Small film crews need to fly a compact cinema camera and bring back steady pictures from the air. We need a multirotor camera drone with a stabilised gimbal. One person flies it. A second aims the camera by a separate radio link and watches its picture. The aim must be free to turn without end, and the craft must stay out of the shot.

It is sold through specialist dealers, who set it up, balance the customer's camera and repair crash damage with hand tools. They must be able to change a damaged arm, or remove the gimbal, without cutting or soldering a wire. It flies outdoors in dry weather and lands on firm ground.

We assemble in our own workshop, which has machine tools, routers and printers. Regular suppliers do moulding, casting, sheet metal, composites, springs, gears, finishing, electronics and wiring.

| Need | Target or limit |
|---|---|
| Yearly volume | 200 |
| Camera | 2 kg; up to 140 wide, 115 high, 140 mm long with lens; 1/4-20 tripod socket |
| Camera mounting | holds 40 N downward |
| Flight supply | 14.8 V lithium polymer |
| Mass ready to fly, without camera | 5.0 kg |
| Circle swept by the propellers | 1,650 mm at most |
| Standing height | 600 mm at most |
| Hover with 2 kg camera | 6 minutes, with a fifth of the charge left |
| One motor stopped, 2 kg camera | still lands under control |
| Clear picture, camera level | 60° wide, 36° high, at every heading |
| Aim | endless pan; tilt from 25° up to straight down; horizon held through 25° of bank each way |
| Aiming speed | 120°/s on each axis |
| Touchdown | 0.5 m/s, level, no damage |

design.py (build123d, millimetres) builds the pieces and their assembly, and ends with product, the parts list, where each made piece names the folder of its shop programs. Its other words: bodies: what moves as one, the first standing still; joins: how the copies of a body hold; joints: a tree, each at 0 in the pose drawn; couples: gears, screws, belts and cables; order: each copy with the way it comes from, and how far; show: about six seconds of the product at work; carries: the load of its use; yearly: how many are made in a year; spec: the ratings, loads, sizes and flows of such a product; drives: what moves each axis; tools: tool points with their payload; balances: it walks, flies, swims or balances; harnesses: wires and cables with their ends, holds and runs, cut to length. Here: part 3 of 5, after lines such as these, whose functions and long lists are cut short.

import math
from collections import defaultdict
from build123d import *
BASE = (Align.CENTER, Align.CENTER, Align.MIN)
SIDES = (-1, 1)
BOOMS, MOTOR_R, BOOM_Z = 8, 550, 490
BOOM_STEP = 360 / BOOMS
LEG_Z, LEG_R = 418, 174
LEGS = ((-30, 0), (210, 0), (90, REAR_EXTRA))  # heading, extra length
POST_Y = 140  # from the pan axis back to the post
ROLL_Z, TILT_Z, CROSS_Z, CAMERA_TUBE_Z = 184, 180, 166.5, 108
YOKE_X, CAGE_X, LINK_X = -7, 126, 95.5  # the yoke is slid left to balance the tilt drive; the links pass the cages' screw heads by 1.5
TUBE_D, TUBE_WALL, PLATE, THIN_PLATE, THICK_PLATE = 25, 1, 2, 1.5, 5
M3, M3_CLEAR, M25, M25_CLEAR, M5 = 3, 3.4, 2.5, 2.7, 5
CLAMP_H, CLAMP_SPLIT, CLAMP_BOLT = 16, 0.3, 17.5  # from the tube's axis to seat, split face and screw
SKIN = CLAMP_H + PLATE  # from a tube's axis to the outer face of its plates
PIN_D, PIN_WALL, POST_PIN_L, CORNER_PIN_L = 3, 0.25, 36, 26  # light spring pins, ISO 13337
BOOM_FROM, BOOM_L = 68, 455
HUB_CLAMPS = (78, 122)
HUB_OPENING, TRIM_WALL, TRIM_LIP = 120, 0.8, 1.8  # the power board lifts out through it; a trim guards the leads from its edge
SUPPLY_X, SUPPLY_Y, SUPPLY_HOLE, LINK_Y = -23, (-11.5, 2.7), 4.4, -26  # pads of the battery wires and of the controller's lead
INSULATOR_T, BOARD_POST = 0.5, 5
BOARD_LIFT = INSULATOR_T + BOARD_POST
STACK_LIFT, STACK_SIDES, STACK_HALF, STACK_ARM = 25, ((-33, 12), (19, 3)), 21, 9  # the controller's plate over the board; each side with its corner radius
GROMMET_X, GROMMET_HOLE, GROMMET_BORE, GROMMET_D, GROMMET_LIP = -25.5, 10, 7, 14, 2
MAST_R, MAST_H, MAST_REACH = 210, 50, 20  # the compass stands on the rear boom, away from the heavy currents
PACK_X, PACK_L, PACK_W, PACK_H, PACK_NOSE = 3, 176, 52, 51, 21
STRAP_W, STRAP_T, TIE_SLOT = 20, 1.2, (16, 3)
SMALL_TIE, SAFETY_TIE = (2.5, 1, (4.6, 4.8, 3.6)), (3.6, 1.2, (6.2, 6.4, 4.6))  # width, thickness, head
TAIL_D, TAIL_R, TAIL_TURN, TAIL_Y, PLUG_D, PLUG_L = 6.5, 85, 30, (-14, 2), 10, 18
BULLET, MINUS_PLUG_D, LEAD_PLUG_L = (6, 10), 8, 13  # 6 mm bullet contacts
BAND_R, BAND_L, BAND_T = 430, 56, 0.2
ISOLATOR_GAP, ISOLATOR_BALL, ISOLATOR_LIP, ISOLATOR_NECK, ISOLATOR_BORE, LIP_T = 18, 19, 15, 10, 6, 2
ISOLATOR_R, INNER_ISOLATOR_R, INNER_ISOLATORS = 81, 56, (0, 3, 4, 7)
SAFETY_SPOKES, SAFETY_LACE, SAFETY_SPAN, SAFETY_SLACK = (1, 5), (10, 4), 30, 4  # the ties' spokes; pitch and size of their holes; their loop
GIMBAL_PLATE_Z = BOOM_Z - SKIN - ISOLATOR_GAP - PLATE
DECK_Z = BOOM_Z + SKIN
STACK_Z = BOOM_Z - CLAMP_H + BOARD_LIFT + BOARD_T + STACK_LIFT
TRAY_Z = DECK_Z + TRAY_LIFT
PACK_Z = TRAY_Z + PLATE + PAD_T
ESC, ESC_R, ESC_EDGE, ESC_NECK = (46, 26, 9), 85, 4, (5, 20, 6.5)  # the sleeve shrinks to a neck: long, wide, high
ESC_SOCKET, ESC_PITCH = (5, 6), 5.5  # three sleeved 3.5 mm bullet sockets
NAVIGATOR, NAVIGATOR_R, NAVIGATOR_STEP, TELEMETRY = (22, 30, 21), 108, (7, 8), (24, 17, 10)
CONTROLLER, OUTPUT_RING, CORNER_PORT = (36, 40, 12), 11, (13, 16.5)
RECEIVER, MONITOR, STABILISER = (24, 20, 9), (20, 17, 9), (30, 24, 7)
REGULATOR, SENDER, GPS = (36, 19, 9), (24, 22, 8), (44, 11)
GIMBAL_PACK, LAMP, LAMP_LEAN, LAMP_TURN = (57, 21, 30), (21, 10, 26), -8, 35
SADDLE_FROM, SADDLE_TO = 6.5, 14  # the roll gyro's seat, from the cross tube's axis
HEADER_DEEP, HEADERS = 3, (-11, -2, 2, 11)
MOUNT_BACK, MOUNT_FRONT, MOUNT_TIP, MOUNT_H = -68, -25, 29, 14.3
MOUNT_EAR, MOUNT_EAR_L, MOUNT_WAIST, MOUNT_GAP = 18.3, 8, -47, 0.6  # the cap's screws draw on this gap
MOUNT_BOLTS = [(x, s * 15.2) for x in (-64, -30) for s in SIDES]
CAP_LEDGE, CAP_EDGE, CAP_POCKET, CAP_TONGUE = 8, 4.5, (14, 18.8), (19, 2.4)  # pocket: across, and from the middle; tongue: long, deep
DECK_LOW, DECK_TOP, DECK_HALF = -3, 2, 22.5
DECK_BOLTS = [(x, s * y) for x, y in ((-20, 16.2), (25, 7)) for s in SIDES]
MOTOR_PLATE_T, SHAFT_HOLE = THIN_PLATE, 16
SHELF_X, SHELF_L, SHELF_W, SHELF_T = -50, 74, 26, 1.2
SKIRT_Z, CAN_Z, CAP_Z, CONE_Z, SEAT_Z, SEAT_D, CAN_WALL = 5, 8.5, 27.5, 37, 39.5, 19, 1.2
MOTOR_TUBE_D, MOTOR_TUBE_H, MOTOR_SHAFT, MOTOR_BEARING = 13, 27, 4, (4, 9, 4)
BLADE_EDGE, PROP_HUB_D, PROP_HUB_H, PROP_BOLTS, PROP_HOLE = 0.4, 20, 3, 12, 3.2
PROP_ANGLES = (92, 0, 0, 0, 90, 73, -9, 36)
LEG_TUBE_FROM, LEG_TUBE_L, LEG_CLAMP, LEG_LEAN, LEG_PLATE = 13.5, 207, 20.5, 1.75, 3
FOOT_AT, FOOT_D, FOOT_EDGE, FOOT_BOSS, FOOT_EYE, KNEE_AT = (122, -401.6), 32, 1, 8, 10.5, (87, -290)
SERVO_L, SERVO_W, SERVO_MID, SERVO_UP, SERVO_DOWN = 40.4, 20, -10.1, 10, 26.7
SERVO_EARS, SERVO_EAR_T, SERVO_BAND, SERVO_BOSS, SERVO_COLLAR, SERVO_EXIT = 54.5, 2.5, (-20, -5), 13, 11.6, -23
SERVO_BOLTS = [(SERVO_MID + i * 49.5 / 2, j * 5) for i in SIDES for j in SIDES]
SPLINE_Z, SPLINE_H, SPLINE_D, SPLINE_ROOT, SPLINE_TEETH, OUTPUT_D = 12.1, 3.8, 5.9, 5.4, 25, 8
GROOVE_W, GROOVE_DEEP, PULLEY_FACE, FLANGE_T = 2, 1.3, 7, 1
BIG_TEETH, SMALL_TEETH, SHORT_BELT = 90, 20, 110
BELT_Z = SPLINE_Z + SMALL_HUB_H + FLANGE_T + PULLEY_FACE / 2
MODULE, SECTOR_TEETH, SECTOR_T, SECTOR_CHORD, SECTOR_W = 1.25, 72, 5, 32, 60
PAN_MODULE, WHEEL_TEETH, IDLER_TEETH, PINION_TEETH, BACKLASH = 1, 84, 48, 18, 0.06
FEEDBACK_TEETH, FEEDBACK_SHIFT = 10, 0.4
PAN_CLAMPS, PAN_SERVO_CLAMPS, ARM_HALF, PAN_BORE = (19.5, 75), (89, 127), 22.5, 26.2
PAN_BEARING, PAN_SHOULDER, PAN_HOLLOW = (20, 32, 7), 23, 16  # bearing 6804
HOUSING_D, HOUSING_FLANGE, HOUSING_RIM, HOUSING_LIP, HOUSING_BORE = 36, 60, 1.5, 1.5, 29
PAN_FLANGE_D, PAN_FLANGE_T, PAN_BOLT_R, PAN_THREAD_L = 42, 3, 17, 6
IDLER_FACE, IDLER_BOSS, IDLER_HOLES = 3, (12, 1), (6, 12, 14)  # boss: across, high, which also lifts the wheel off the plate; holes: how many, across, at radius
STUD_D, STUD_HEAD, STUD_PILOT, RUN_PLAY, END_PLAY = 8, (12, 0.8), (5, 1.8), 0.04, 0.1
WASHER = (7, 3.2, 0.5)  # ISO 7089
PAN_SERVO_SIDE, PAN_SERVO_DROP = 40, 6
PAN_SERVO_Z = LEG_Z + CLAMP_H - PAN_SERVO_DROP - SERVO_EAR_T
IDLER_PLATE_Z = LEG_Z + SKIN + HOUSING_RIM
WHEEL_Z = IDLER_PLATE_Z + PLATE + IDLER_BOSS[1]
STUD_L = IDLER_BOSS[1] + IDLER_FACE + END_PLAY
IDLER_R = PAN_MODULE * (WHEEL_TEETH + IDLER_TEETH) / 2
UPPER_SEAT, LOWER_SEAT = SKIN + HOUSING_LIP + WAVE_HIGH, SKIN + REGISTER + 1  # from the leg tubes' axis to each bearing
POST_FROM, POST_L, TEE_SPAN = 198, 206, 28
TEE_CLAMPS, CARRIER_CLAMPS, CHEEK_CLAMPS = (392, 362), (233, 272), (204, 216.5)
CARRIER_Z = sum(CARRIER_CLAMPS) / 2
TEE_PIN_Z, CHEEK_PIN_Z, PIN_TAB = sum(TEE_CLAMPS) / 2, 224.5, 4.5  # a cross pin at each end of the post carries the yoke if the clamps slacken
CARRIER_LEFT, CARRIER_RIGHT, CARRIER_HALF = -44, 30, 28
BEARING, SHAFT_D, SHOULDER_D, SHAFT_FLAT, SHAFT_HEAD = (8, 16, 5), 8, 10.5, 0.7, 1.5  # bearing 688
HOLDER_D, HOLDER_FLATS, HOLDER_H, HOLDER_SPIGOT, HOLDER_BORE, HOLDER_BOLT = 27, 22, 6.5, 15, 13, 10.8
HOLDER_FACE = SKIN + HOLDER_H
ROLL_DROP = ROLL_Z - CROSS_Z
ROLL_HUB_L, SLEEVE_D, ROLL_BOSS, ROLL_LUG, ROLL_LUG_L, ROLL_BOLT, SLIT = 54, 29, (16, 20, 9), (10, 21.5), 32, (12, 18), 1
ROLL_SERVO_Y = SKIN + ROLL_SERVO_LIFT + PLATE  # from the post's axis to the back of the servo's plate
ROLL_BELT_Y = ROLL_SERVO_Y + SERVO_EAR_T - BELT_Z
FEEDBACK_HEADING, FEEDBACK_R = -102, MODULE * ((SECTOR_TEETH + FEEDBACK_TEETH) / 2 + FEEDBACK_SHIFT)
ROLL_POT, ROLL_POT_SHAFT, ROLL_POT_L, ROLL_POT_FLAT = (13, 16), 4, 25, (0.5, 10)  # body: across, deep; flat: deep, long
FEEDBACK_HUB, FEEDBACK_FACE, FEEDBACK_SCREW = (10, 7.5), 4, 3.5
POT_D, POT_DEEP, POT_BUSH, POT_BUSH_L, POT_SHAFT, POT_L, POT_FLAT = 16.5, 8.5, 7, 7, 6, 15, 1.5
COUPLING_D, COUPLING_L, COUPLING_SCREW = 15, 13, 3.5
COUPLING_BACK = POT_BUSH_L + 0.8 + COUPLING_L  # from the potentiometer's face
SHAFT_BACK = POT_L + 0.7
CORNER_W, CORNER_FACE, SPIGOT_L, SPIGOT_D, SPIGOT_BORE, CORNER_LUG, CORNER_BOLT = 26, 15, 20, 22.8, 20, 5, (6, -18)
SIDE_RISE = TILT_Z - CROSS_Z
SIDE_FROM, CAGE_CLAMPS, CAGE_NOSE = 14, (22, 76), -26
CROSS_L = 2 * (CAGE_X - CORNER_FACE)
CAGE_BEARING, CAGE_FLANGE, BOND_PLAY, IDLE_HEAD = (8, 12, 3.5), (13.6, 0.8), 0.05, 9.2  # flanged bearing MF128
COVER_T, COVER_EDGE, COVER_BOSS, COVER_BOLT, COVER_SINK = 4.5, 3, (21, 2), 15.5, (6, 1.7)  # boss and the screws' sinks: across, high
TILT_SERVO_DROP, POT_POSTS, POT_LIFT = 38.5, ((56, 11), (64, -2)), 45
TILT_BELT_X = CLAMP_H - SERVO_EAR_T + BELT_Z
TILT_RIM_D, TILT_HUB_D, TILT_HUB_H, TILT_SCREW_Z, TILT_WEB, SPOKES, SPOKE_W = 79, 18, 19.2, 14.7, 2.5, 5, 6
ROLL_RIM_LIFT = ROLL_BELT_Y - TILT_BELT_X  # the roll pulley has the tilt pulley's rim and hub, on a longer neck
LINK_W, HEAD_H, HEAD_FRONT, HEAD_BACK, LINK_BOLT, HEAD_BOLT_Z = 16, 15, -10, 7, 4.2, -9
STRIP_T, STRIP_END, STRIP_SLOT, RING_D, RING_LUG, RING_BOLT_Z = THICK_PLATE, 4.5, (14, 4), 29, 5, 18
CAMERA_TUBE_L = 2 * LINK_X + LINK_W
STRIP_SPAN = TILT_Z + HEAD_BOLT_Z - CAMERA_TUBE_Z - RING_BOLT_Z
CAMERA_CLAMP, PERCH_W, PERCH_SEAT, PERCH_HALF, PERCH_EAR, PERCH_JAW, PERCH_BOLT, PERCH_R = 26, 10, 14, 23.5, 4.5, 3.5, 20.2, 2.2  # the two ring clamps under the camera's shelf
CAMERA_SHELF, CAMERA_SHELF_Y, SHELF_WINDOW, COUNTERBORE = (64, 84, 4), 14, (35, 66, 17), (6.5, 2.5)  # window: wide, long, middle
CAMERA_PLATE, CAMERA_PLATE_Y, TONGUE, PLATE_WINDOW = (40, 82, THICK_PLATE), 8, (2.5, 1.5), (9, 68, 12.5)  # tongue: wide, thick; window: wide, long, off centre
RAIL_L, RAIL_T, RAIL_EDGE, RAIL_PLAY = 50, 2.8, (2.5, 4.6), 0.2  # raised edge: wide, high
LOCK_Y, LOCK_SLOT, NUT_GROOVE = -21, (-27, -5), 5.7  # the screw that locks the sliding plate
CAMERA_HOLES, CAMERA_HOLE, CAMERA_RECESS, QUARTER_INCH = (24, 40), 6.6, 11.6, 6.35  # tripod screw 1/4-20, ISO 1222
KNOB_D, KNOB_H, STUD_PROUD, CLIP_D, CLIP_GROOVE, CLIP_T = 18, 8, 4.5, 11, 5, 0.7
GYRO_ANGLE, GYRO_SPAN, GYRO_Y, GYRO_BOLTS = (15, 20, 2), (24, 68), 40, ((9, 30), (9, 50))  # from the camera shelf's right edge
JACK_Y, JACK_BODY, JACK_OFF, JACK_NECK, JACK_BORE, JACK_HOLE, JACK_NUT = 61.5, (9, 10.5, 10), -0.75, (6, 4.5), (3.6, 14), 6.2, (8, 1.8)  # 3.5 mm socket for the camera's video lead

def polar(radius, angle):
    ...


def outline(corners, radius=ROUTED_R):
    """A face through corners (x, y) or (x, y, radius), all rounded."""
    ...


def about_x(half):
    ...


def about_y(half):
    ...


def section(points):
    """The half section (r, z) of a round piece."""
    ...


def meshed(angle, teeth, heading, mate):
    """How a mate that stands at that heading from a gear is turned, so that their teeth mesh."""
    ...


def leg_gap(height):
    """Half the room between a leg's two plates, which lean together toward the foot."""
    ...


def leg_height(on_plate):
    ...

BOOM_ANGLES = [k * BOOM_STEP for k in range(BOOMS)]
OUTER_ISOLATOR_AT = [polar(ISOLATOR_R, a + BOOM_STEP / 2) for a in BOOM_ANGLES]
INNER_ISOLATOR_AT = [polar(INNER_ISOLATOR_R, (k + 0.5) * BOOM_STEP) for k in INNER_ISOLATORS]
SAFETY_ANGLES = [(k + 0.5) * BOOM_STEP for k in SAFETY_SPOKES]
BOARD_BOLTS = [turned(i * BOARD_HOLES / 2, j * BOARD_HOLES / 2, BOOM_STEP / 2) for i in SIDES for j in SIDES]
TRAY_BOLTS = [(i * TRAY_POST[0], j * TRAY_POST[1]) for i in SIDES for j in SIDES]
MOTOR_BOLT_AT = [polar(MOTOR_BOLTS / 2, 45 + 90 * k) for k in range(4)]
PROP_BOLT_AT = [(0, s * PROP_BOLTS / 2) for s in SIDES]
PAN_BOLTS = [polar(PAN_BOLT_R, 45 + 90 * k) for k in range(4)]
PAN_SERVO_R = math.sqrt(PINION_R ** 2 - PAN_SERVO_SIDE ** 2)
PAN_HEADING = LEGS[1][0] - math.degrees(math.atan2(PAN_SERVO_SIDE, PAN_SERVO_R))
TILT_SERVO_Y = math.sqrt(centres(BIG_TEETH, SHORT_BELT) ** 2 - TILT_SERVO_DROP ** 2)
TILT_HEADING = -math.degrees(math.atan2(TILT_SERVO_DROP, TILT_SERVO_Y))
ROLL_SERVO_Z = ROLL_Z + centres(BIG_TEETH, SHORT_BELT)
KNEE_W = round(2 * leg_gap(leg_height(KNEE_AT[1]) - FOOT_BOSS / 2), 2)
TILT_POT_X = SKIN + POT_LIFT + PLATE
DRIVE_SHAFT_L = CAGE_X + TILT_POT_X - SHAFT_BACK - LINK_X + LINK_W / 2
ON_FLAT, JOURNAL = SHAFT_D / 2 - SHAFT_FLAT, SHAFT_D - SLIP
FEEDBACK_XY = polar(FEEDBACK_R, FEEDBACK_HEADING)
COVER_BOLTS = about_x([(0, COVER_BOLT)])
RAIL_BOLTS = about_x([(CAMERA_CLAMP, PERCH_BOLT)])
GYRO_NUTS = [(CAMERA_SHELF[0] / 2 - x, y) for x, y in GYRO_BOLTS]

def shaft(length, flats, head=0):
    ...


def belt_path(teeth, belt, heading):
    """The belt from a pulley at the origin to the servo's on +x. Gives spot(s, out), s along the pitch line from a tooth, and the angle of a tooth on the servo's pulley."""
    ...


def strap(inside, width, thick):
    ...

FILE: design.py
def make_mount_strap():
    low = -MOUNT_H - SHELF_T
    return strap(outline(about_y([(MOUNT_EAR, low), (MOUNT_EAR, CAP_LEDGE + 2), (MOUNT_H - CAP_EDGE + 1, MOUNT_H)]), 0.5), TUBE_D, STRAP_T)


def make_gimbal_strap():
    """Round the pack, the carrier plate's side and the regulator."""
    pack, case, window, low = GIMBAL_PACK[1] / 2, REGULATOR[1] / 2, CARRIER_LEFT + GIMBAL_PACK[1] / 2 + CLAMP_BOLT, -PLATE - REGULATOR[2]
    return strap(outline([(pack, GIMBAL_PACK[2]), (-pack, GIMBAL_PACK[2]), (window, 0), (window, -PLATE), (-case, low), (case, low), (pack, -PLATE)], 0.5), STRAP_W, STRAP_T)


def cable_tie(corners, head_at, size):
    width, thick, head = size
    band = strap(outline(corners), width, thick)
    with BuildPart() as part:
        add(band)
        with Locations((0, *head_at)):
            Box(*head, align=BASE)
    return part.part


def make_stabiliser_tie():
    r = TUBE_D / 2
    return cable_tie(about_x([(-r, r, r - 0.05), (SADDLE_TO + STABILISER[2], r, 1)]), (STABILISER[2] / 2, r), SMALL_TIE)


def make_safety_tie():
    """Laced through the gimbal plate, it stands clear round a spoke of the hub plate, and catches the gimbal if the isolators unbutton"""
    foot, top = (SAFETY_LACE[0] - SAFETY_TIE[1]) / 2, ISOLATOR_GAP + PLATE + SAFETY_SLACK
    return cable_tie(about_y([(foot, -PLATE, 1), (foot, PLATE, 2), (SAFETY_SPAN / 2, top / 2, 8), (SAFETY_SPAN / 2, top, 3)]), (0, top), SAFETY_TIE)


def grommet(bore, hole, outside, panel, lip):
    with BuildPart() as part:
        revolve(section(about_x([(bore / 2, panel / 2 + lip), (outside / 2, panel / 2 + lip), (outside / 2, panel / 2), (hole / 2, panel / 2)])), Axis.Z)
    return part.part


def make_grommet():
    return grommet(GROMMET_BORE, GROMMET_HOLE, GROMMET_D, THIN_PLATE, GROMMET_LIP)


def make_edge_trim():
    return grommet(HUB_OPENING - 2 * TRIM_WALL, HUB_OPENING, HUB_OPENING + 2 * TRIM_LIP, PLATE, TRIM_WALL)


def make_boom_band():
    with BuildPart() as part:
        with BuildSketch(Plane.YZ):
            Circle(TUBE_D / 2 + BAND_T)
            Circle(TUBE_D / 2 + 0.02, mode=Mode.SUBTRACT)
        extrude(amount=BAND_L / 2, both=True)
    return part.part


# ---- Where each copy sits, what holds it, and when it goes in
PLACES, BODIES, JOINS, ORDER = defaultdict(list), defaultdict(list, frame=[]), [], []
X, Y, Z = Vector(1, 0, 0), Vector(0, 1, 0), Vector(0, 0, 1)
FLIP = Rot(180, 0, 0)


def frame(origin, x_dir, z_dir):
    return Location(Plane(origin, x_dir, z_dir))


def spot(at, x=0, y=0, z=0):
    return [round(v, 3) for v in (at * Pos(x, y, z)).position]


def way(at, vector):
    return [round(v, 6) for v in (at * Pos(vector)).position - at.position]


class Bench:
    """Steps of assembly: of the whole, or of a group that is built aside."""

    def __init__(self, body, group=None):
        self.body, self.name, self.steps = body, f"@{group}", [] if group else ORDER
        if group:
            ORDER.append({"group": group, "steps": self.steps})

    def copy(self, piece, at, body=None):
        PLACES[piece].append(at)
        BODIES[body or self.body].append(name := f"{piece}-{len(PLACES[piece])}")
        return name

    def step(self, names, side, travel=60):
        how = {"in_place": side} if isinstance(side, str) else {"path": side} if isinstance(side, tuple) else {"from": list(side), "travel": travel}
        self.steps.append({"put": names, **(how if self.steps else {})})
        return names

    def put(self, piece, places, side=None, travel=60, body=None, join=None):
        """Copies come from the given side, or along their own z."""
        places = [places] if isinstance(places, Location) else places
        names = self.step([self.copy(piece, at, body) for at in places], way(places[0], Z) if side is None else side, travel)
        JOINS.extend([name, *join] for name in names if join)
        return names

    def halves(self, seats, turn, side=-1, piece="Clamp half", shut=False):
        """One half of the clamp at each (tube, place), from that side of the place's z. The second half shuts the clamp."""
        names = self.put(piece, [at * turn for _, at in seats], way(seats[0][1], side * Z))
        JOINS.extend([name, held, "clamp"] for name, (held, _) in zip(names, seats) if shut)

    def screws(self, places, head, piece):
        self.put(piece, [at * Pos(0, 0, head) for at in places])

    def nuts(self, places, face, piece="Lock nut M3"):
        self.put(piece, [at * Pos(0, 0, face) * FLIP for at in places], travel=10)

    def clamps(self, seats, screw="Screw M3x40", head=SKIN):
        """The screws go in first, and both halves are threaded on them. The group is slid on its tube before they are drawn tight."""
        self.screws(ears(seats), head, screw)
        self.halves(seats, Pos())
        self.halves(seats, FLIP, shut=True)

    def collars(self, seats, screw="Screw M3x40", head=SKIN):
        """The post's slit clamps, threaded on their screws."""
        self.screws(ears(seats), head, screw)
        self.put("Post clamp", [at for _, at in seats], way(seats[0][1], -Z), join=("Post-1", "clamp"))

    def bolts(self, places, head, nut, length, size="M3", nuts=None):
        """Screws down each place's z with their heads at one height, and lock nuts under another."""
        self.screws(places, head, f"Screw {size}x{length}")
        self.nuts(places, nut, nuts or f"Lock nut {size}")

    def bearing(self, kind, at, housing, turning, join="press"):
        rings = self.step([self.copy(f"{kind} outer ring", at), self.copy(f"{kind} inner ring", at, turning)], way(at, Z), 20)
        if housing:
            JOINS.append([rings[0], housing, join])
        return rings[1]

    def flanged(self, at, plate, shaft):
        """A flanged bearing, bonded into a plate whose face is at the place, with retaining compound of the grade that can be pulled apart."""
        seat = at * Pos(0, 0, CAGE_FLANGE[1]) * FLIP
        rings = self.step([self.copy("Cage bearing outer ring", seat), self.copy("Cage bearing inner ring", seat, "cradle")], way(at, Z), 20)
        JOINS.extend([ring, held, "glue"] for ring, held in zip(rings, (plate, shaft)))

    def holder(self, at, turning, piece="Bearing holder", nuts=None):
        name, = self.put(piece, at)
        ring = self.bearing("Bearing", at * Pos(0, 0, HOLDER_H - BEARING[2]), name, turning)
        self.bolts([at * Pos(s * HOLDER_BOLT, 0) for s in SIDES], HOLDER_H, -PLATE, 12, "M2.5", nuts)
        return ring

    def servo(self, at, output, body, side):
        return self.step([self.copy("Servo case", at), self.copy("Servo heat sink", at), self.copy("Servo output", output, body)], side)

    def flange(self, output, body):
        top = output * Pos(0, 0, BELT_Z + PULLEY_FACE / 2)
        self.put("Pulley flange", top, body=body)
        self.put("Screw M3x12", top * Pos(0, 0, FLANGE_T), body=body)

    def pot(self, at, turning):
        names = [self.copy("Pot body", at * MID_TRAVEL), self.copy("Pot shaft", at, turning)]
        self.step(names, way(at, -Z))
        self.put("Pot nut", at)

    def set_screw(self, at, flat, size, length, body):
        """It comes in along the place's x and bears on a flat so far from the axis."""
        self.put(f"Set screw M{size}x{length}", at * Pos(flat + length, 0) * Rot(0, 90, 0), travel=40, body=body)

    def lock_coupling(self, at, body):
        self.set_screw(at * Pos(0, 0, COUPLING_SCREW), ON_FLAT, M3, 4, body)
        self.set_screw(at * Pos(0, 0, COUPLING_L - COUPLING_SCREW), POT_SHAFT / 2 - POT_FLAT, M3, 6, body)


def ears(seats):
    return [at * Pos(0, s * CLAMP_BOLT) for _, at in seats for s in SIDES]


MID_TRAVEL = Rot(0, 0, -90)  # a potentiometer is centred when its flat faces away from its lugs
BOOM_AT = [Pos(0, 0, BOOM_Z) * Rot(0, 0, a) for a in BOOM_ANGLES]
MOUNT_AT = [at * Pos(MOTOR_R, 0) for at in BOOM_AT]
MOTOR_AT = [at * Pos(0, 0, DECK_TOP + MOTOR_PLATE_T) for at in MOUNT_AT]
ORANGE = (5, 7)
LEG_AT = [Pos(0, 0, LEG_Z) * Rot(0, 0, a) for a, _ in LEGS]
PAN_SERVO_AT = Pos(0, 0, PAN_SERVO_Z) * Rot(0, 0, LEGS[1][0]) * Pos(PAN_SERVO_R, -PAN_SERVO_SIDE) * Rot(0, 0, 180)
ROLL_AT = frame((0, POST_Y, ROLL_Z), X, -Y)  # x right, y up, z toward the camera
ROLL_BACK = frame((0, POST_Y, ROLL_Z), -X, Y)
ROLL_SERVO_AT = frame((0, POST_Y + ROLL_SERVO_Y + SERVO_EAR_T, ROLL_SERVO_Z), Z, -Y)
ROLL_UP = ROLL_BACK * Rot(0, 0, 90)  # x up, the way the shaft's flats face
ROLL_POT_AT = ROLL_AT * Pos(*FEEDBACK_XY, -SKIN)
IDLER_AT = Pos(*polar(IDLER_R, PAN_HEADING), IDLER_PLATE_Z + PLATE)
CAGE_AT = {s: frame((YOKE_X + s * CAGE_X, 0, TILT_Z), Y, X) for s in SIDES}  # x back, y up, z right
TILT_SERVO_AT = CAGE_AT[1] * Pos(TILT_SERVO_Y, -TILT_SERVO_DROP, CLAMP_H - SERVO_EAR_T)
TILT_AXIS = CAGE_AT[1] * Rot(0, 0, 90)
TILT_POT_AT = TILT_AXIS * Pos(0, 0, TILT_POT_X) * FLIP
TEE_MODULE_Z = sum(TEE_CLAMPS) / 2 - 5
GYRO_BRACKET_AT = frame((CAMERA_SHELF[0] / 2, 0, CAMERA_TUBE_Z + PERCH_SEAT), -X, -Z)
JACK_AT = frame((CAMERA_SHELF[0] / 2, JACK_Y, CAMERA_TUBE_Z), Y, -X)
# Each stabiliser senses about its own z. That lies along the axis which it holds, on the link that the axis turns.
PAN_STABILISER_AT = frame((0, 51, LEG_Z - SKIN), Y, -Z)
ROLL_SADDLE_AT = frame((-60, POST_Y, CROSS_Z), X, Y)
ROLL_STABILISER_AT = ROLL_SADDLE_AT * Pos(0, 0, SADDLE_TO)
TILT_STABILISER_AT = frame((CAMERA_SHELF[0] / 2, GYRO_Y, CAMERA_TUBE_Z), Y, X)
GIMBAL_RECEIVER_AT = frame((-SKIN, POST_Y, TEE_MODULE_Z), Z, -X)
GIMBAL_PACK_AT = frame((CARRIER_LEFT + GIMBAL_PACK[1] / 2, POST_Y + CLAMP_H, CARRIER_Z + 2), Z, -Y)
REGULATOR_AT = frame((CARRIER_LEFT + GIMBAL_PACK[1] / 2, POST_Y + SKIN, CARRIER_Z), Z, Y)
SENDER_AT = frame((SKIN, POST_Y, TEE_MODULE_Z), Z, X)
CONTROLLER_AT = Pos(0, 0, STACK_Z + THIN_PLATE)
RECEIVER_AT = Rot(0, 0, 1.5 * BOOM_STEP) * Pos(104, 0, DECK_Z)
MONITOR_AT = Pos(-110, -44, DECK_Z)
NAVIGATOR_AT = Rot(0, 0, -1.5 * BOOM_STEP) * Pos(NAVIGATOR_R, 0, DECK_Z)
TELEMETRY_AT = Pos(110, -44, DECK_Z)
MAST_AT = BOOM_AT[2] * Pos(MAST_R, 0)
GPS_AT = MAST_AT * Pos(MAST_REACH, 0, CLAMP_H + MAST_H + THIN_PLATE)
LAMP_AT = Pos(-25, -136, BOOM_Z - CLAMP_H)
TAIL_AT = [frame((PACK_X - PACK_L / 2, y, PACK_Z + PACK_H / 2), -X, Z) * Rot(50, 0, 0) for y in TAIL_Y]
PLUG_AT = [at * Pos(0, -TAIL_R) * Rot(0, 0, -TAIL_TURN) * Pos(0, TAIL_R) for at in TAIL_AT]
LEAD_PLUG_AT = [at * Pos(PLUG_L + LEAD_PLUG_L, 0) * Rot(0, 0, 180) for at in PLUG_AT]


def build_leg_hub():
    b = Bench("pan")
    hub = LEG_AT[2]
    tubes = ["Front leg tube-1", "Front leg tube-2", "Rear leg tube-1"]
    inner, outer = ([(name, at * Pos(r, 0)) for name, at in zip(tubes, LEG_AT)] for r in PAN_CLAMPS)
    b.put("Leg hub plate", hub * Pos(0, 0, CLAMP_H))  # both hubs are stacked upside down on their screws
    b.put("Pan housing", hub * Pos(0, 0, SKIN))
    b.put("Idler plate", Pos(0, 0, IDLER_PLATE_Z) * Rot(0, 0, PAN_HEADING))
    b.screws(ears(outer), SKIN, "Screw M3x40")
    b.screws(ears(inner), SKIN + HOUSING_RIM + PLATE, "Screw M3x45")
    b.halves(inner + outer, Pos())
    for name, at in zip(tubes, LEG_AT):
        b.put(name.rpartition("-")[0], at * Pos(LEG_TUBE_FROM, 0), -Z)
    b.halves(inner + outer, FLIP, shut=True)
    b.put("Leg hub plate", hub * Pos(0, 0, -SKIN), -Z)
    lower, = b.put("Lower pan housing", hub * FLIP * Pos(0, 0, SKIN))
    b.nuts(ears(outer), -SKIN)
    b.nuts(ears(inner), -SKIN - HOUSING_RIM)
    b.bearing("Pan bearing", hub * FLIP * Pos(0, 0, LOWER_SEAT), lower, "frame", "glue")  # retaining compound, with activator on the aluminium seat
    b.put("Pan sleeve", hub * Pos(0, 0, -LOWER_SEAT), body="frame")
    b.put("Wave washer", hub * Pos(0, 0, SKIN + HOUSING_LIP))
    b.bearing("Pan bearing", hub * Pos(0, 0, UPPER_SEAT), None, "frame")

    tee = frame((0, POST_Y, LEG_Z), Y, X)
    seats, post = [(tubes[2], tee * FLIP * Pos(s * TEE_SPAN, 0)) for s in SIDES], [("Post-1", frame((0, POST_Y, z), Z, -X)) for z in TEE_CLAMPS]
    g = Bench("pan", "tee")
    g.put("Tee plate", tee * Pos(0, 0, -SKIN))
    g.clamps(seats)
    g.collars(post)
    g.put("Tee plate", tee * Pos(0, 0, CLAMP_H))
    g.nuts(ears(seats + post), -SKIN)
    g.put("Post", frame((0, POST_Y, POST_FROM), Z, -X), -Z)
    g.put("Post pin", tee * Pos(0, TEE_PIN_Z - LEG_Z), join=("Post-1", "press"))
    b.step([g.name], Y, 230)
    return tubes


def build_roll():
    b = Bench("pan")
    carrier, cheeks = ([("Post-1", frame((0, POST_Y, z), Z, -Y)) for z in heights] for heights in (CARRIER_CLAMPS, CHEEK_CLAMPS))
    g = Bench("pan", "carrier")  # it slides on the post to tension the belt
    g.collars(carrier, "Bright screw M3x40", CLAMP_H)
    g.put("Carrier plate", ROLL_AT * Pos(0, CARRIER_Z - ROLL_Z, -SKIN), Y)
    g.nuts(ears(carrier), -SKIN, "Standoff 30")
    b.step([g.name], -Z, 100)

    yoke = Bench("yoke", "yoke")
    hub = Pos(0, POST_Y, CROSS_Z)
    yoke.put("Cross tube", hub * Pos(YOKE_X - CROSS_L / 2, 0))
    yoke.put("Roll hub", hub, X, 150, join=("Cross tube-1", "clamp"))
    yoke.put("Roll sector", ROLL_AT * Pos(0, 0, ROLL_LUG[0] / 2) * Rot(0, 0, -90))
    yoke.put("Screw M3x16", [ROLL_AT * Pos(s * ROLL_BOLT[0], -ROLL_DROP - ROLL_BOLT[1], ROLL_LUG[0] / 2 + SECTOR_T) for s in SIDES])
    for s in SIDES:
        corner = Pos(YOKE_X + s * CAGE_X, POST_Y, TILT_Z) * Rot(0, 0, 90 - 90 * s)
        name, = yoke.put("Yoke corner", corner, s * X, join=("Cross tube-1", "glue"))
        yoke.put("Corner pin", corner * Pos(-CORNER_FACE - SPIGOT_L / 2, 0, -SIDE_RISE), join=(name, "press"))
        yoke.put("Side tube", CAGE_AT[s] * Pos(SIDE_FROM, 0), -Y, join=(name, "clamp"))
        yoke.put("Screw M3x12", [corner * Pos(CORNER_LUG, k * CORNER_BOLT[0], CORNER_BOLT[1]) * Rot(0, 90, 0) for k in SIDES])
    rear = Bench("pan", "rear cheek")
    rear.put("Rear cheek", ROLL_AT * Pos(0, 0, -SKIN))
    rear.holder(ROLL_BACK * Pos(0, 0, SKIN), "yoke", "Blue bearing holder")
    feedback = ROLL_POT_AT * Rot(0, 0, meshed(-90, SECTOR_TEETH, FEEDBACK_HEADING, FEEDBACK_TEETH))  # at mid-travel with the yoke level
    pinion = feedback * Pos(0, 0, SKIN + (ROLL_LUG[0] + SECTOR_T - FEEDBACK_FACE) / 2 - FEEDBACK_HUB[1])
    rear.step([rear.copy("Roll pot body", ROLL_POT_AT), rear.copy("Roll pot shaft", feedback, "roll feedback")], Y)
    rear.put("Pot nut", ROLL_POT_AT)
    rear.put("Feedback pinion", pinion, body="roll feedback")
    rear.set_screw(pinion * Pos(0, 0, FEEDBACK_SCREW), ROLL_POT_SHAFT / 2 - ROLL_POT_FLAT[0], M3, 4, "roll feedback")

    g = Bench("pan", "roll head")  # stacked face down on its shaft and screws
    g.put("Front cheek", ROLL_AT * Pos(0, 0, CLAMP_H))
    g.holder(ROLL_AT * Pos(0, 0, SKIN), "yoke", "Blue bearing holder")
    g.collars(cheeks, "Bright screw M3x40")
    g.put("Roll shaft", ROLL_UP * Pos(0, 0, -HOLDER_FACE), -Y, 100, "yoke")
    g.put("Roll spacer", ROLL_AT * Pos(0, 0, ROLL_BOSS[1] / 2), Y, 100, "yoke")
    g.step([yoke.name], Y, 100)
    g.put("Roll spacer", ROLL_BACK * Pos(0, 0, ROLL_BOSS[1] / 2), body="yoke")
    g.step([rear.name], Y)
    g.nuts(ears(cheeks), -SKIN)
    g.set_screw(ROLL_UP, ON_FLAT, M5, 6, "yoke")
    b.step([g.name], -Z)
    b.put("Post pin", ROLL_BACK * Pos(0, CHEEK_PIN_Z - ROLL_Z, (POST_PIN_L - TUBE_D) / 2), join=("Post-1", "press"))
    b.put("Roll pulley", ROLL_UP * Pos(0, 0, HOLDER_FACE), body="yoke")
    b.set_screw(ROLL_UP * Pos(0, 0, HOLDER_FACE + TILT_SCREW_Z + ROLL_RIM_LIFT), ON_FLAT, M5, 6, "yoke")

    output = ROLL_SERVO_AT * Rot(0, 0, -belt_path(BIG_TEETH, SHORT_BELT, 0)[2])
    g = Bench("pan", "roll servo")
    g.put("Roll servo plate", ROLL_AT * Pos(0, ROLL_SERVO_Z - ROLL_Z, -ROLL_SERVO_Y))
    g.servo(ROLL_SERVO_AT, output, "roll servo", Y)
    g.bolts([ROLL_SERVO_AT * Pos(p) * FLIP for p in SERVO_BOLTS], 0, -SERVO_EAR_T - PLATE, 10)
    g.put("Servo pulley", output * Pos(0, 0, SPLINE_Z), body="roll servo")
    g.put("Roll belt", ROLL_BACK * Pos(0, 0, ROLL_BELT_Y) * Rot(0, 0, 90), -Y)
    g.flange(output, "roll servo")
    b.step([g.name], Y)
    b.screws([at * FLIP for at in ears(carrier)], ROLL_SERVO_Y, "Screw M3x8")


def build_tilt():
    b = Bench("yoke")
    belt = CAGE_AT[1] * Pos(0, 0, TILT_BELT_X) * Rot(0, 0, TILT_HEADING)
    output = TILT_SERVO_AT * Rot(0, 0, TILT_HEADING + belt_path(BIG_TEETH, SHORT_BELT, TILT_HEADING - 90)[2])
    left_axis = CAGE_AT[-1] * Rot(0, 0, 90) * FLIP
    for n, s in enumerate(SIDES, 1):
        cage, axle = CAGE_AT[s], "Idle shaft-1" if s < 0 else "Drive shaft-1"
        inward = FLIP if s > 0 else Pos()
        outer = Bench("yoke", f"tilt bearing {n}")
        if s < 0:
            plate, = outer.put("Cage plate", cage * Pos(0, 0, -SKIN))
            outer.flanged(left_axis * Pos(0, 0, SKIN), plate, axle)
        else:
            outer.put("Tilt drive plate", cage * Pos(0, 0, CLAMP_H))
            JOINS.append([outer.holder(TILT_AXIS * Pos(0, 0, SKIN), "cradle"), axle, "glue"])
            outer.put("Standoff 45", [cage * Pos(x, y, SKIN) for x, y in POT_POSTS])
            outer.put("Screw M3x8", [cage * Pos(x, y, CLAMP_H) * FLIP for x, y in POT_POSTS])
            outer.servo(TILT_SERVO_AT, output, "tilt servo", -X)
            outer.bolts([TILT_SERVO_AT * Pos(p) for p in SERVO_BOLTS], SERVO_EAR_T + PLATE, 0, 10)
        seats = [(f"Side tube-{n}", cage * Pos(y, 0) * inward) for y in CAGE_CLAMPS]
        g = Bench("yoke", f"cage {n}")
        plate, = g.put("Cage plate", cage * Pos(0, 0, -SKIN if s > 0 else CLAMP_H))
        g.flanged(cage * inward * Pos(0, 0, SKIN), plate, axle)
        g.clamps(seats)
        nose = [seats[0][1] * Pos(CAGE_NOSE - CAGE_CLAMPS[0], 0)]
        g.bolts(nose, SKIN, CLAMP_H, 8, nuts="Cage spacer")
        g.step([outer.name], s * X)
        g.screws([at * FLIP for at in nose], SKIN, "Screw M3x8")
        g.nuts(ears(seats), -SKIN)
        b.step([g.name], -Y, 100)  # both cages are drawn tight with one ground 8 mm bar through their bearings, which lines these up

    bar = Pos(0, 0, CAMERA_TUBE_Z)
    shelf = bar * Pos(0, 0, PERCH_SEAT)
    deck = shelf * Pos(0, 0, CAMERA_SHELF[2])
    top = Bench("cradle", "camera shelf")
    top.put("Camera shelf", shelf)
    top.put("Broach nut", [deck * Pos(x, y, -COUNTERBORE[1]) for x, y in GYRO_NUTS], travel=10, join=("Camera shelf-1", "press"))
    top.put("Gyro bracket", GYRO_BRACKET_AT)
    top.screws([GYRO_BRACKET_AT * Pos(p) for p in GYRO_BOLTS], GYRO_ANGLE[2], "Screw M3x5")
    top.put("Video socket", JACK_AT, X, 20)
    top.put("Socket nut", JACK_AT, travel=10)
    top.put("Camera plate", deck)
    top.put("Nut M3", deck * Pos(0, LOCK_Y, TONGUE[1]) * Rot(0, 0, 90), travel=10)
    top.put("Screw M3x8", shelf * Pos(0, LOCK_Y) * FLIP)
    top.put("Camera screw", deck * Pos(0, CAMERA_HOLES[0]), -Z)
    top.put("Camera screw clip", deck * Pos(0, CAMERA_HOLES[0], TONGUE[1]) * Rot(0, 0, -90), ([0, CLIP_D, 0], [0, 0, 20]), join=("Camera screw-1", "snap"))
    g = Bench("cradle", "cradle")
    g.put("Camera tube", bar * Pos(YOKE_X - CAMERA_TUBE_L / 2, 0))
    for s in SIDES:
        g.put("Shelf clamp", bar * Pos(s * CAMERA_CLAMP, 0), s * X, 100, join=("Camera tube-1", "clamp"))
    g.step([top.name], Z)
    g.put("Camera rail", [deck, deck * Rot(0, 0, 180)])
    g.screws([deck * Pos(p) for p in about_y(RAIL_BOLTS)], RAIL_T, "Screw M3x12")
    g.screws([bar * Pos(s * CAMERA_CLAMP, -PERCH_BOLT) * FLIP for s in SIDES], PERCH_JAW, "Screw M3x10")
    for s in SIDES:
        x, low = YOKE_X + s * LINK_X, CAMERA_TUBE_Z + RING_BOLT_Z
        g.put("Link ring", bar * Pos(x, 0), s * X, join=("Camera tube-1", "clamp"))
        g.put("Link strip", frame((x, -RING_LUG, low + STRIP_SPAN / 2), X, -Y))
        g.put("Screw M3x14", [frame((x + k * LINK_BOLT, -RING_LUG - STRIP_T, low), X, -Y) for k in SIDES])
        g.put("Link head", Pos(x, 0, TILT_Z))
        g.put("Screw M3x12", [frame((x + k * LINK_BOLT, HEAD_FRONT, low + STRIP_SPAN), X, -Y) for k in SIDES])
    b.step([g.name], -Y, 100)
    b.put("Idle shaft", left_axis * Pos(0, 0, SKIN + CAGE_FLANGE[1]) * FLIP, -X, 80, "cradle")
    b.put("Drive shaft", TILT_AXIS * Pos(0, 0, TILT_POT_X - SHAFT_BACK - DRIVE_SHAFT_L), X, 100, "cradle")
    cover = CAGE_AT[-1] * FLIP * Pos(0, 0, SKIN)
    b.put("Cage cover", cover)
    b.bolts([cover * Pos(p) for p in COVER_BOLTS], COVER_T - COVER_SINK[1], -PLATE, 10, nuts="Orange lock nut")
    for s in SIDES:
        b.set_screw(frame((YOKE_X + s * LINK_X, 0, TILT_Z), Z, X), ON_FLAT, M5, 12, "cradle")
    b.put("Tilt pulley", TILT_AXIS * Pos(0, 0, HOLDER_FACE), body="cradle")
    b.set_screw(TILT_AXIS * Pos(0, 0, HOLDER_FACE + TILT_SCREW_Z), ON_FLAT, M5, 6, "cradle")
    b.put("Servo pulley", output * Pos(0, 0, SPLINE_Z), body="tilt servo")
    b.put("Tilt belt", belt)
    b.flange(output, "tilt servo")
    coupling = TILT_AXIS * Pos(0, 0, TILT_POT_X - COUPLING_BACK)
    b.put("Pot coupling", coupling, body="cradle")
    g = Bench("yoke", "pot arm")
    g.put("Pot arm", CAGE_AT[1] * Pos(0, 0, SKIN + POT_LIFT))
    g.pot(TILT_POT_AT, "cradle")
    b.step([g.name], X)
    b.put("Screw M3x8", [CAGE_AT[1] * Pos(x, y, TILT_POT_X) for x, y in POT_POSTS])
    b.lock_coupling(coupling, "cradle")

def build_pan(tubes):
    idler = meshed(0, WHEEL_TEETH, PAN_HEADING, IDLER_TEETH)
    output = Pos(PAN_SERVO_AT.position) * Rot(0, 0, meshed(idler, IDLER_TEETH, PAN_HEADING, PINION_TEETH))
    g = Bench("pan", "pan servo")
    g.put("Pan servo plate", LEG_AT[1] * Pos(0, 0, CLAMP_H))
    g.put("Spacer 6", [PAN_SERVO_AT * Pos(x, y, SERVO_EAR_T) for x, y in SERVO_BOLTS], -Z)
    g.servo(PAN_SERVO_AT, output, "pan servo", -Z)
    g.bolts([PAN_SERVO_AT * Pos(p) for p in SERVO_BOLTS], SERVO_EAR_T + PAN_SERVO_DROP + PLATE, 0, 16)
    seats = [(tubes[1], LEG_AT[1] * Pos(r, 0)) for r in PAN_SERVO_CLAMPS]
    g.clamps(seats)
    g.put("Pan servo strap", LEG_AT[1] * Pos(0, 0, -SKIN), -Z)
    g.nuts(ears(seats), -SKIN)
    b = Bench("pan")
    b.step([g.name], way(LEG_AT[1], X), 160)
    b.put("Pan idler", IDLER_AT * Pos(0, 0, IDLER_BOSS[1]) * Rot(0, 0, idler), body="pan idler")
    b.put("Idler stud", IDLER_AT)  # stud and teeth are greased
    b.screws([IDLER_AT], STUD_L + STUD_HEAD[1], "Screw M3x12")
    b.nuts([IDLER_AT], -PLATE, "Washer M3")
    b.nuts([IDLER_AT], -PLATE - WASHER[2])
    b.put("Pan pinion", output * Pos(0, 0, SPLINE_Z), body="pan servo")  # the servo slides on its tube to set the backlash
    b.flange(output, "pan servo")

    g = Bench("frame", "pan head")
    g.put("Gimbal plate", Pos(0, 0, GIMBAL_PLATE_Z))
    g.put("Pan shaft", Pos(0, 0, GIMBAL_PLATE_Z + PLATE), travel=90)
    g.put("Pan wheel", Pos(0, 0, WHEEL_Z), -Z, 90)
    g.put("Screw M3x10", [Pos(x, y, GIMBAL_PLATE_Z + PLATE + PAN_FLANGE_T) for x, y in PAN_BOLTS])
    for piece, points in (("Blue isolator", OUTER_ISOLATOR_AT), ("Black isolator", INNER_ISOLATOR_AT)):
        names = g.put(piece, [Pos(x, y, GIMBAL_PLATE_Z + PLATE + ISOLATOR_GAP / 2) for x, y in points], join=("Gimbal plate-1", "snap"))
        JOINS.extend([name, "Lower hub plate-1", "snap"] for name in names)
    b.step([g.name], Z, 80)
    b.put("Ring nut", Pos(0, 0, LEG_Z - LOWER_SEAT - PAN_BEARING[2]) * FLIP, body="frame")  # with this nut off, the gimbal comes away

    for n, (name, at, (_, extra)) in enumerate(zip(tubes, LEG_AT, LEGS), 1):
        leg = at * Pos(LEG_R + extra, 0) * Rot(90, 0, 0)  # x outward, y up
        heads = -1 if way(leg, Z)[1] > 0 else 1
        turns = {1: Rot(LEG_LEAN, 0, 0), -1: Rot(-LEG_LEAN, 0, 0) * FLIP}
        plates = {1: leg * turns[1] * Pos(0, 0, CLAMP_H), -1: leg * turns[-1] * FLIP * Pos(0, 0, -CLAMP_H - LEG_PLATE)}
        knee, foot = (leg * Pos(x, leg_height(y)) for x, y in (KNEE_AT, FOOT_AT))
        rows = [((-LEG_CLAMP, LEG_CLAMP), s * CLAMP_BOLT, "Bright screw M3x45") for s in SIDES]
        rows += [(KNEE_AT[:1], leg_height(KNEE_AT[1]), "Screw M3x25"), (FOOT_AT[:1], leg_height(FOOT_AT[1]), "Screw M3x20")]
        rows = [([leg * Pos(x, height) * (FLIP if heads < 0 else Pos()) for x in along], height, screw) for along, height, screw in rows]
        g, behind = Bench("pan", f"leg {n}"), way(leg, -heads * Z)
        g.put("Leg plate", plates[heads])
        for places, height, screw in rows:
            g.screws(places, leg_gap(height + 2) + LEG_PLATE, screw)
        g.put("Leg clamp", [leg * Pos(s * LEG_CLAMP, 0) for s in SIDES], behind, join=(name, "clamp"))
        g.put("Leg spacer", knee * Pos(0, 0, -KNEE_W / 2), behind)
        g.put("Foot", foot, behind)
        g.put("Leg plate", plates[-heads], behind, 20)
        for places, height, _ in rows:
            g.nuts(places, -leg_gap(height + 2) - LEG_PLATE, "Nut M3" if height > 0 else "Lock nut M3")  # the leg is widest at the top
        b.step([g.name], way(leg, X), 80)

    b.put("Stabiliser", PAN_STABILISER_AT, join=("Leg hub plate-2", "glue"))
    b.put("Stabiliser", TILT_STABILISER_AT, travel=30, body="cradle", join=("Gyro bracket-1", "glue"))
    b.put("Gyro saddle", ROLL_SADDLE_AT, body="yoke", join=("Cross tube-1", "glue"))
    b.put("Stabiliser", ROLL_STABILISER_AT, body="yoke", join=("Gyro saddle-1", "glue"))
    for band in b.put("Stabiliser tie", [Pos(ROLL_STABILISER_AT.position.X + s * 6.5, POST_Y, CROSS_Z) for s in SIDES], "tied", body="yoke"):
        JOINS.extend([band, held, "tie"] for held in ("Stabiliser-3", "Cross tube-1"))
    b.put("Receiver", GIMBAL_RECEIVER_AT, join=("Tee plate-1", "glue"))
    b.put("Regulator", REGULATOR_AT, -X, join=("Carrier plate-1", "glue"))
    b.put("Video sender", SENDER_AT, join=("Tee plate-2", "glue"))
    b.put("Gimbal pack", GIMBAL_PACK_AT)
    b.put("Gimbal strap", GIMBAL_PACK_AT * Pos(CARRIER_Z - GIMBAL_PACK_AT.position.Z, 0), "wound")
    JOINS.extend(["Gimbal strap-1", held, "tie"] for held in ("Gimbal pack-1", "Regulator-1"))


def build_airframe():
    floor = BOOM_Z - CLAMP_H
    base = Bench("frame", "hub floor")
    base.put("Lower hub plate", Pos(0, 0, floor - PLATE))
    studs = [Pos(x, y, floor) * FLIP for x, y in BOARD_BOLTS]
    base.screws(studs, PLATE, "Screw M3x16")
    base.put("Board insulator", Pos(0, 0, floor))
    base.nuts(studs, -INSULATOR_T, "Board post")
    mast, foot = Bench("frame", "mast"), [("Boom-3", MAST_AT * FLIP)]
    mast.clamps(foot, head=CLAMP_H)
    mast.nuts(ears(foot), -CLAMP_H, "Standoff 50")
    mast.put("Mast plate", MAST_AT * Pos(0, 0, CLAMP_H + MAST_H))
    mast.screws([at * FLIP for at in ears(foot)], CLAMP_H + MAST_H + THIN_PLATE, "Screw M3x8")
    motors = [Bench("frame", f"motor {k + 1}") for k in range(BOOMS)]
    rotors = [Pos(at.position) * Rot(0, 0, a) for at, a in zip(MOTOR_AT, PROP_ANGLES)]
    for k, (m, at) in enumerate(zip(motors, MOTOR_AT)):
        m.put("Motor plate", at * Pos(0, 0, -MOTOR_PLATE_T))
        fixed = [m.copy(piece, at) for piece in ("Motor base", "Motor stator", "Motor winding")]
        fixed += [m.copy("Motor bearing", at * Pos(0, 0, z)) for z in (1.5, MOTOR_TUBE_H - MOTOR_BEARING[2])]
        m.step(fixed + [m.copy(piece, rotors[k], f"rotor {k + 1}") for piece in ("Motor bell", "Motor can", "Motor skirt")], Z)
        m.screws([at * Pos(p) * FLIP for p in MOTOR_BOLT_AT], MOTOR_PLATE_T, "Screw M3x5")

    g = Bench("frame", "airframe")
    g.put("Upper hub plate", Pos(0, 0, DECK_Z - PLATE))
    g.bolts([Pos(x, y, DECK_Z) * FLIP for x, y in TRAY_BOLTS], PLATE, 0, 8, nuts="Standoff 30")
    seats = [(f"Boom-{k}", at * Pos(r, 0)) for k, at in enumerate(BOOM_AT, 1) for r in HUB_CLAMPS]
    g.screws(ears(seats), SKIN, "Screw M3x40")
    g.halves(seats, Pos(), piece="Yellow clamp half")
    g.put("Boom", [at * Pos(BOOM_FROM, 0) for at in BOOM_AT], -Z)
    g.halves(seats, FLIP, piece="Yellow clamp half", shut=True)
    g.step([base.name], -Z)
    g.nuts(ears(seats), -SKIN)
    g.step([mast.name], Y, 330)
    g.put("Edge trim", Pos(0, 0, DECK_Z - PLATE / 2), "wound")
    g.put("Power board", Pos(0, 0, floor + BOARD_LIFT))
    g.put("Standoff 25", [Pos(x, y, STACK_Z - STACK_LIFT) for x, y in BOARD_BOLTS])
    g.put("Controller plate", Pos(0, 0, STACK_Z))
    for y in SUPPLY_Y:
        g.put("Grommet", Pos(GROMMET_X, y, STACK_Z + THIN_PLATE / 2), travel=10, join=("Controller plate-1", "snap"))
    g.put("Screw M3x8", [Pos(x, y, STACK_Z + THIN_PLATE) for x, y in BOARD_BOLTS])

    mounts = g.step([g.copy("Orange motor mount" if k in ORANGE else "Motor mount", at) for k, at in enumerate(MOUNT_AT)], -Z)
    caps = g.step([g.copy("Orange mount cap" if k in ORANGE else "Mount cap", at) for k, at in enumerate(MOUNT_AT)], Z)
    g.put("Cap screw", [at * Pos(x, y, CAP_LEDGE) for at in MOUNT_AT for x, y in MOUNT_BOLTS])
    shelves = g.put("Mount shelf", [at * Pos(SHELF_X, 0, -MOUNT_H - SHELF_T) for at in MOUNT_AT], -Z)
    for k in range(BOOMS):
        JOINS.extend([[mounts[k], f"Boom-{k + 1}", "clamp"], [caps[k], f"Boom-{k + 1}", "clamp"], [shelves[k], mounts[k], "glue"]])
        g.step([motors[k].name], Z)
    g.put("Plate screw", [at * Pos(p) for at in MOTOR_AT for p in DECK_BOLTS])
    for k in ORANGE:
        g.put("Boom band", BOOM_AT[k] * Pos(BAND_R, 0), "wound", join=(f"Boom-{k + 1}", "glue"))
    g.put("Mount strap", MOUNT_AT[0] * Pos((MOUNT_BACK + MOUNT_FRONT) / 2, 0), "wound", join=(mounts[0], "tie"))

    taped = ("Upper hub plate-1", "glue")
    for at in BOOM_AT:
        sockets = [g.copy(f"{colour} phase socket", at * Pos(ESC_R + ESC[0] / 2, k * ESC_PITCH, SKIN + ESC[2] / 2)) for k, colour in enumerate(("Blue", "Black", "Red"), -1)]
        esc = g.step([g.copy("Speed controller", at * Pos(ESC_R, 0, SKIN)), *sockets], Z)[0]
        JOINS.extend([[esc, *taped], *[[socket, esc, "solder"] for socket in sockets]])
    g.put("Navigator", NAVIGATOR_AT, join=taped)
    g.put("Telemetry radio", TELEMETRY_AT, join=taped)
    g.put("Receiver", RECEIVER_AT, join=taped)
    g.put("Cell monitor", MONITOR_AT, join=taped)
    g.put("Status lamp", LAMP_AT, -Y, join=("Lower hub plate-1", "glue"))
    g.put("Flight controller", CONTROLLER_AT, join=("Controller plate-1", "glue"))

    b = Bench("frame")
    b.step([g.name], Z)  # it rests on the isolators' cones, which are then pulled through one by one
    b.put("Safety tie", [Rot(0, 0, a) * Pos(INNER_ISOLATOR_R, 0, GIMBAL_PLATE_Z + PLATE) for a in SAFETY_ANGLES], "threaded", join=("Gimbal plate-1", "tie"))
    b.put("Battery tray", Pos(0, 0, TRAY_Z))
    b.put("Screw M3x8", [Pos(x, y, TRAY_Z + PLATE) for x, y in TRAY_BOLTS])
    b.put("GPS", GPS_AT, join=("Mast plate-1", "glue"))
    b.put("Battery pad", Pos(PACK_X, 0, TRAY_Z + PLATE), join=("Battery tray-1", "glue"))
    pack = [b.copy("Flight pack", Pos(PACK_X, 0, PACK_Z)), *[b.copy("Pack tail", at) for at in TAIL_AT]]
    b.step(pack + [b.copy(piece, at) for piece, at in zip(("Plus plug", "Minus plug"), PLUG_AT)], Z)
    JOINS.extend([tail, pack[0], "solder"] for tail in pack[1:])
    b.put("Battery strap", Pos(0, 0, PACK_Z), "wound", join=("Flight pack-1", "tie"))  # threaded through two slots of the tray
    for pole, at in zip(("Plus", "Minus"), LEAD_PLUG_AT):
        b.put(f"{pole} lead plug", at, way(at, -X), 20, join=(f"{pole} plug-1", "press"))
    for k, at in enumerate(rotors):
        b.put("Propeller CCW" if k % 2 else "Propeller CW", at * Pos(0, 0, SEAT_Z), body=f"rotor {k + 1}")
        b.put("Screw M3x8", [at * Pos(x, y, SEAT_Z + PROP_HUB_H) for x, y in PROP_BOLT_AT], body=f"rotor {k + 1}")


LEG_TUBES = build_leg_hub()
build_roll()
build_tilt()
build_pan(LEG_TUBES)
build_airframe()

# ---- Wiring
# 14.8 V, flight pack, 68 A in hover with the full payload and 136 A for seconds at full throttle: pack lead, power board J9, sockets J1 to J8, eight 40 A speed controllers, three leads to each motor (17 A at most).
# 5 V 1 A, U1 on the power board, behind F1: J11, flight controller; from there receiver, satellite receiver, status lamp and navigator, which feeds the telemetry radio. 12 V 0.4 A, U2, behind F2: J12 to J15 for lights.
# 7.4 V, gimbal pack: regulator. 6 V 8 A, regulator: gimbal receiver; from there video sender and three stabilisers, each of which drives one servo (2 A at stall).
# The roll and tilt potentiometers go to their servos, and the video socket on the cradle to the sender. No wire crosses the pan joint. The radio disarms the motors; unplugging the packs isolates the machine.
# As on all such craft the motors' supply has no fuse, which would drop it from the air: the speed controllers limit the current and an alarm watches the cells.
HARNESSES = []
HOVER_AMPS = 8.5


def end(on, by, at, place, out, row, **more):
    return {"on": on, "by": by, "at": spot(at, *place), "out": way(at, out), "row": way(at, row), **more}


def on_board(reference):
    return {"board": "Power board-1", "ref": reference}


def tie(on, place, along):
    return {"tie": on, "at": list(place), "along": list(along)}


def tape(on, place, along):
    return {"by": "tape", "on": on, "at": list(place), "along": list(along)}


def eased(*points):
    """The same way with its corners rounded, as a thin lead lies."""
    for _ in range(2):
        points = [points[0], *[tuple(round(p + t * (q - p), 1) for p, q in zip(a, b)) for a, b in zip(points, points[1:]) for t in (0.25, 0.75)][1:-1], points[-1]]
    return points


def harness(name, after, start, finish, route, wires, **cover):
    """One lead from end to end. The route gives free lengths, points and holds in turn; wires are (net, kind, amps) from pin 1 on."""
    holds, via = {}, ["a"]
    for stop in route:
        if isinstance(stop, dict):
            holds[f"h{len(holds) + 1}"] = stop
            stop = f"h{len(holds)}"
        via.append(stop)
    HARNESSES.append({"name": name, "after": after, "ends": {"a": start, "b": finish}, "holds": holds, "runs": [{"via": [*via, "b"], **cover}],
                      "wires": [[net, f"a.{pin}", f"b.{pin}", kind, amps] for pin, (net, kind, amps) in enumerate(wires, 1)]})


def controller_port(place, pins, row=X):
    return end("Flight controller-1", f"JST GH {pins}", CONTROLLER_AT, (*place, CONTROLLER[2]), Z, row, keyed="numbered sleeve")


def corner_port(i, j, pins):
    return controller_port((i * CORNER_PORT[0], j * CORNER_PORT[1]), pins)


def header(number, at, which):
    return end(f"Stabiliser-{number}", "Dupont 3", at, (HEADERS[which], 0, STABILISER[2] - HEADER_DEEP), Z, Y, keyed="numbered sleeve")


def receiver_port(side, height, by="Dupont 3", row=Z):
    return end("Receiver-1", by, GIMBAL_RECEIVER_AT, (height, side * RECEIVER[1] / 2, RECEIVER[2] / 2), side * Y, row, keyed="numbered sleeve")


def sender_port(height, by="JST PH 2"):
    return end("Video sender-1", by, SENDER_AT, (height, 0, SENDER[2]), Z, Y)


def servo_lead(number, at, side=1):
    return end(f"Servo case-{number}", "lead", at, (SERVO_MID + side * SERVO_L / 2, 0, SERVO_EXIT), side * X, Y)


def plate_tie(side, face, rise):
    """A tie through a slot at the edge of the roll servo's plate."""
    return tie("Roll servo plate-1", (side * (ARM_HALF - 1.5), POST_Y + ROLL_SERVO_Y - PLATE / 2 + face * 2.7, CARRIER_Z + rise), -Z)


def servo_wires(signal, amps=0.6, plus="black"):
    return [("0V", "AWG24 silicone black", amps), ("+6V", f"AWG24 silicone {plus}", amps), (signal, "AWG24 silicone black", 0.01)]


def pot_wires(axis, colour):
    return [(f"{axis}_{net}", f"AWG30 PTFE {shade}", 0.001) for net, shade in (("LOW", "black"), ("WIPER", "black"), ("HIGH", colour))]


def sensor_wires(*signals, amps=0.1):
    return [("+5V", "AWG26 red", amps), *[(net, "AWG26 black", 0.01) for net in signals], ("GND", "AWG26 black", amps)]
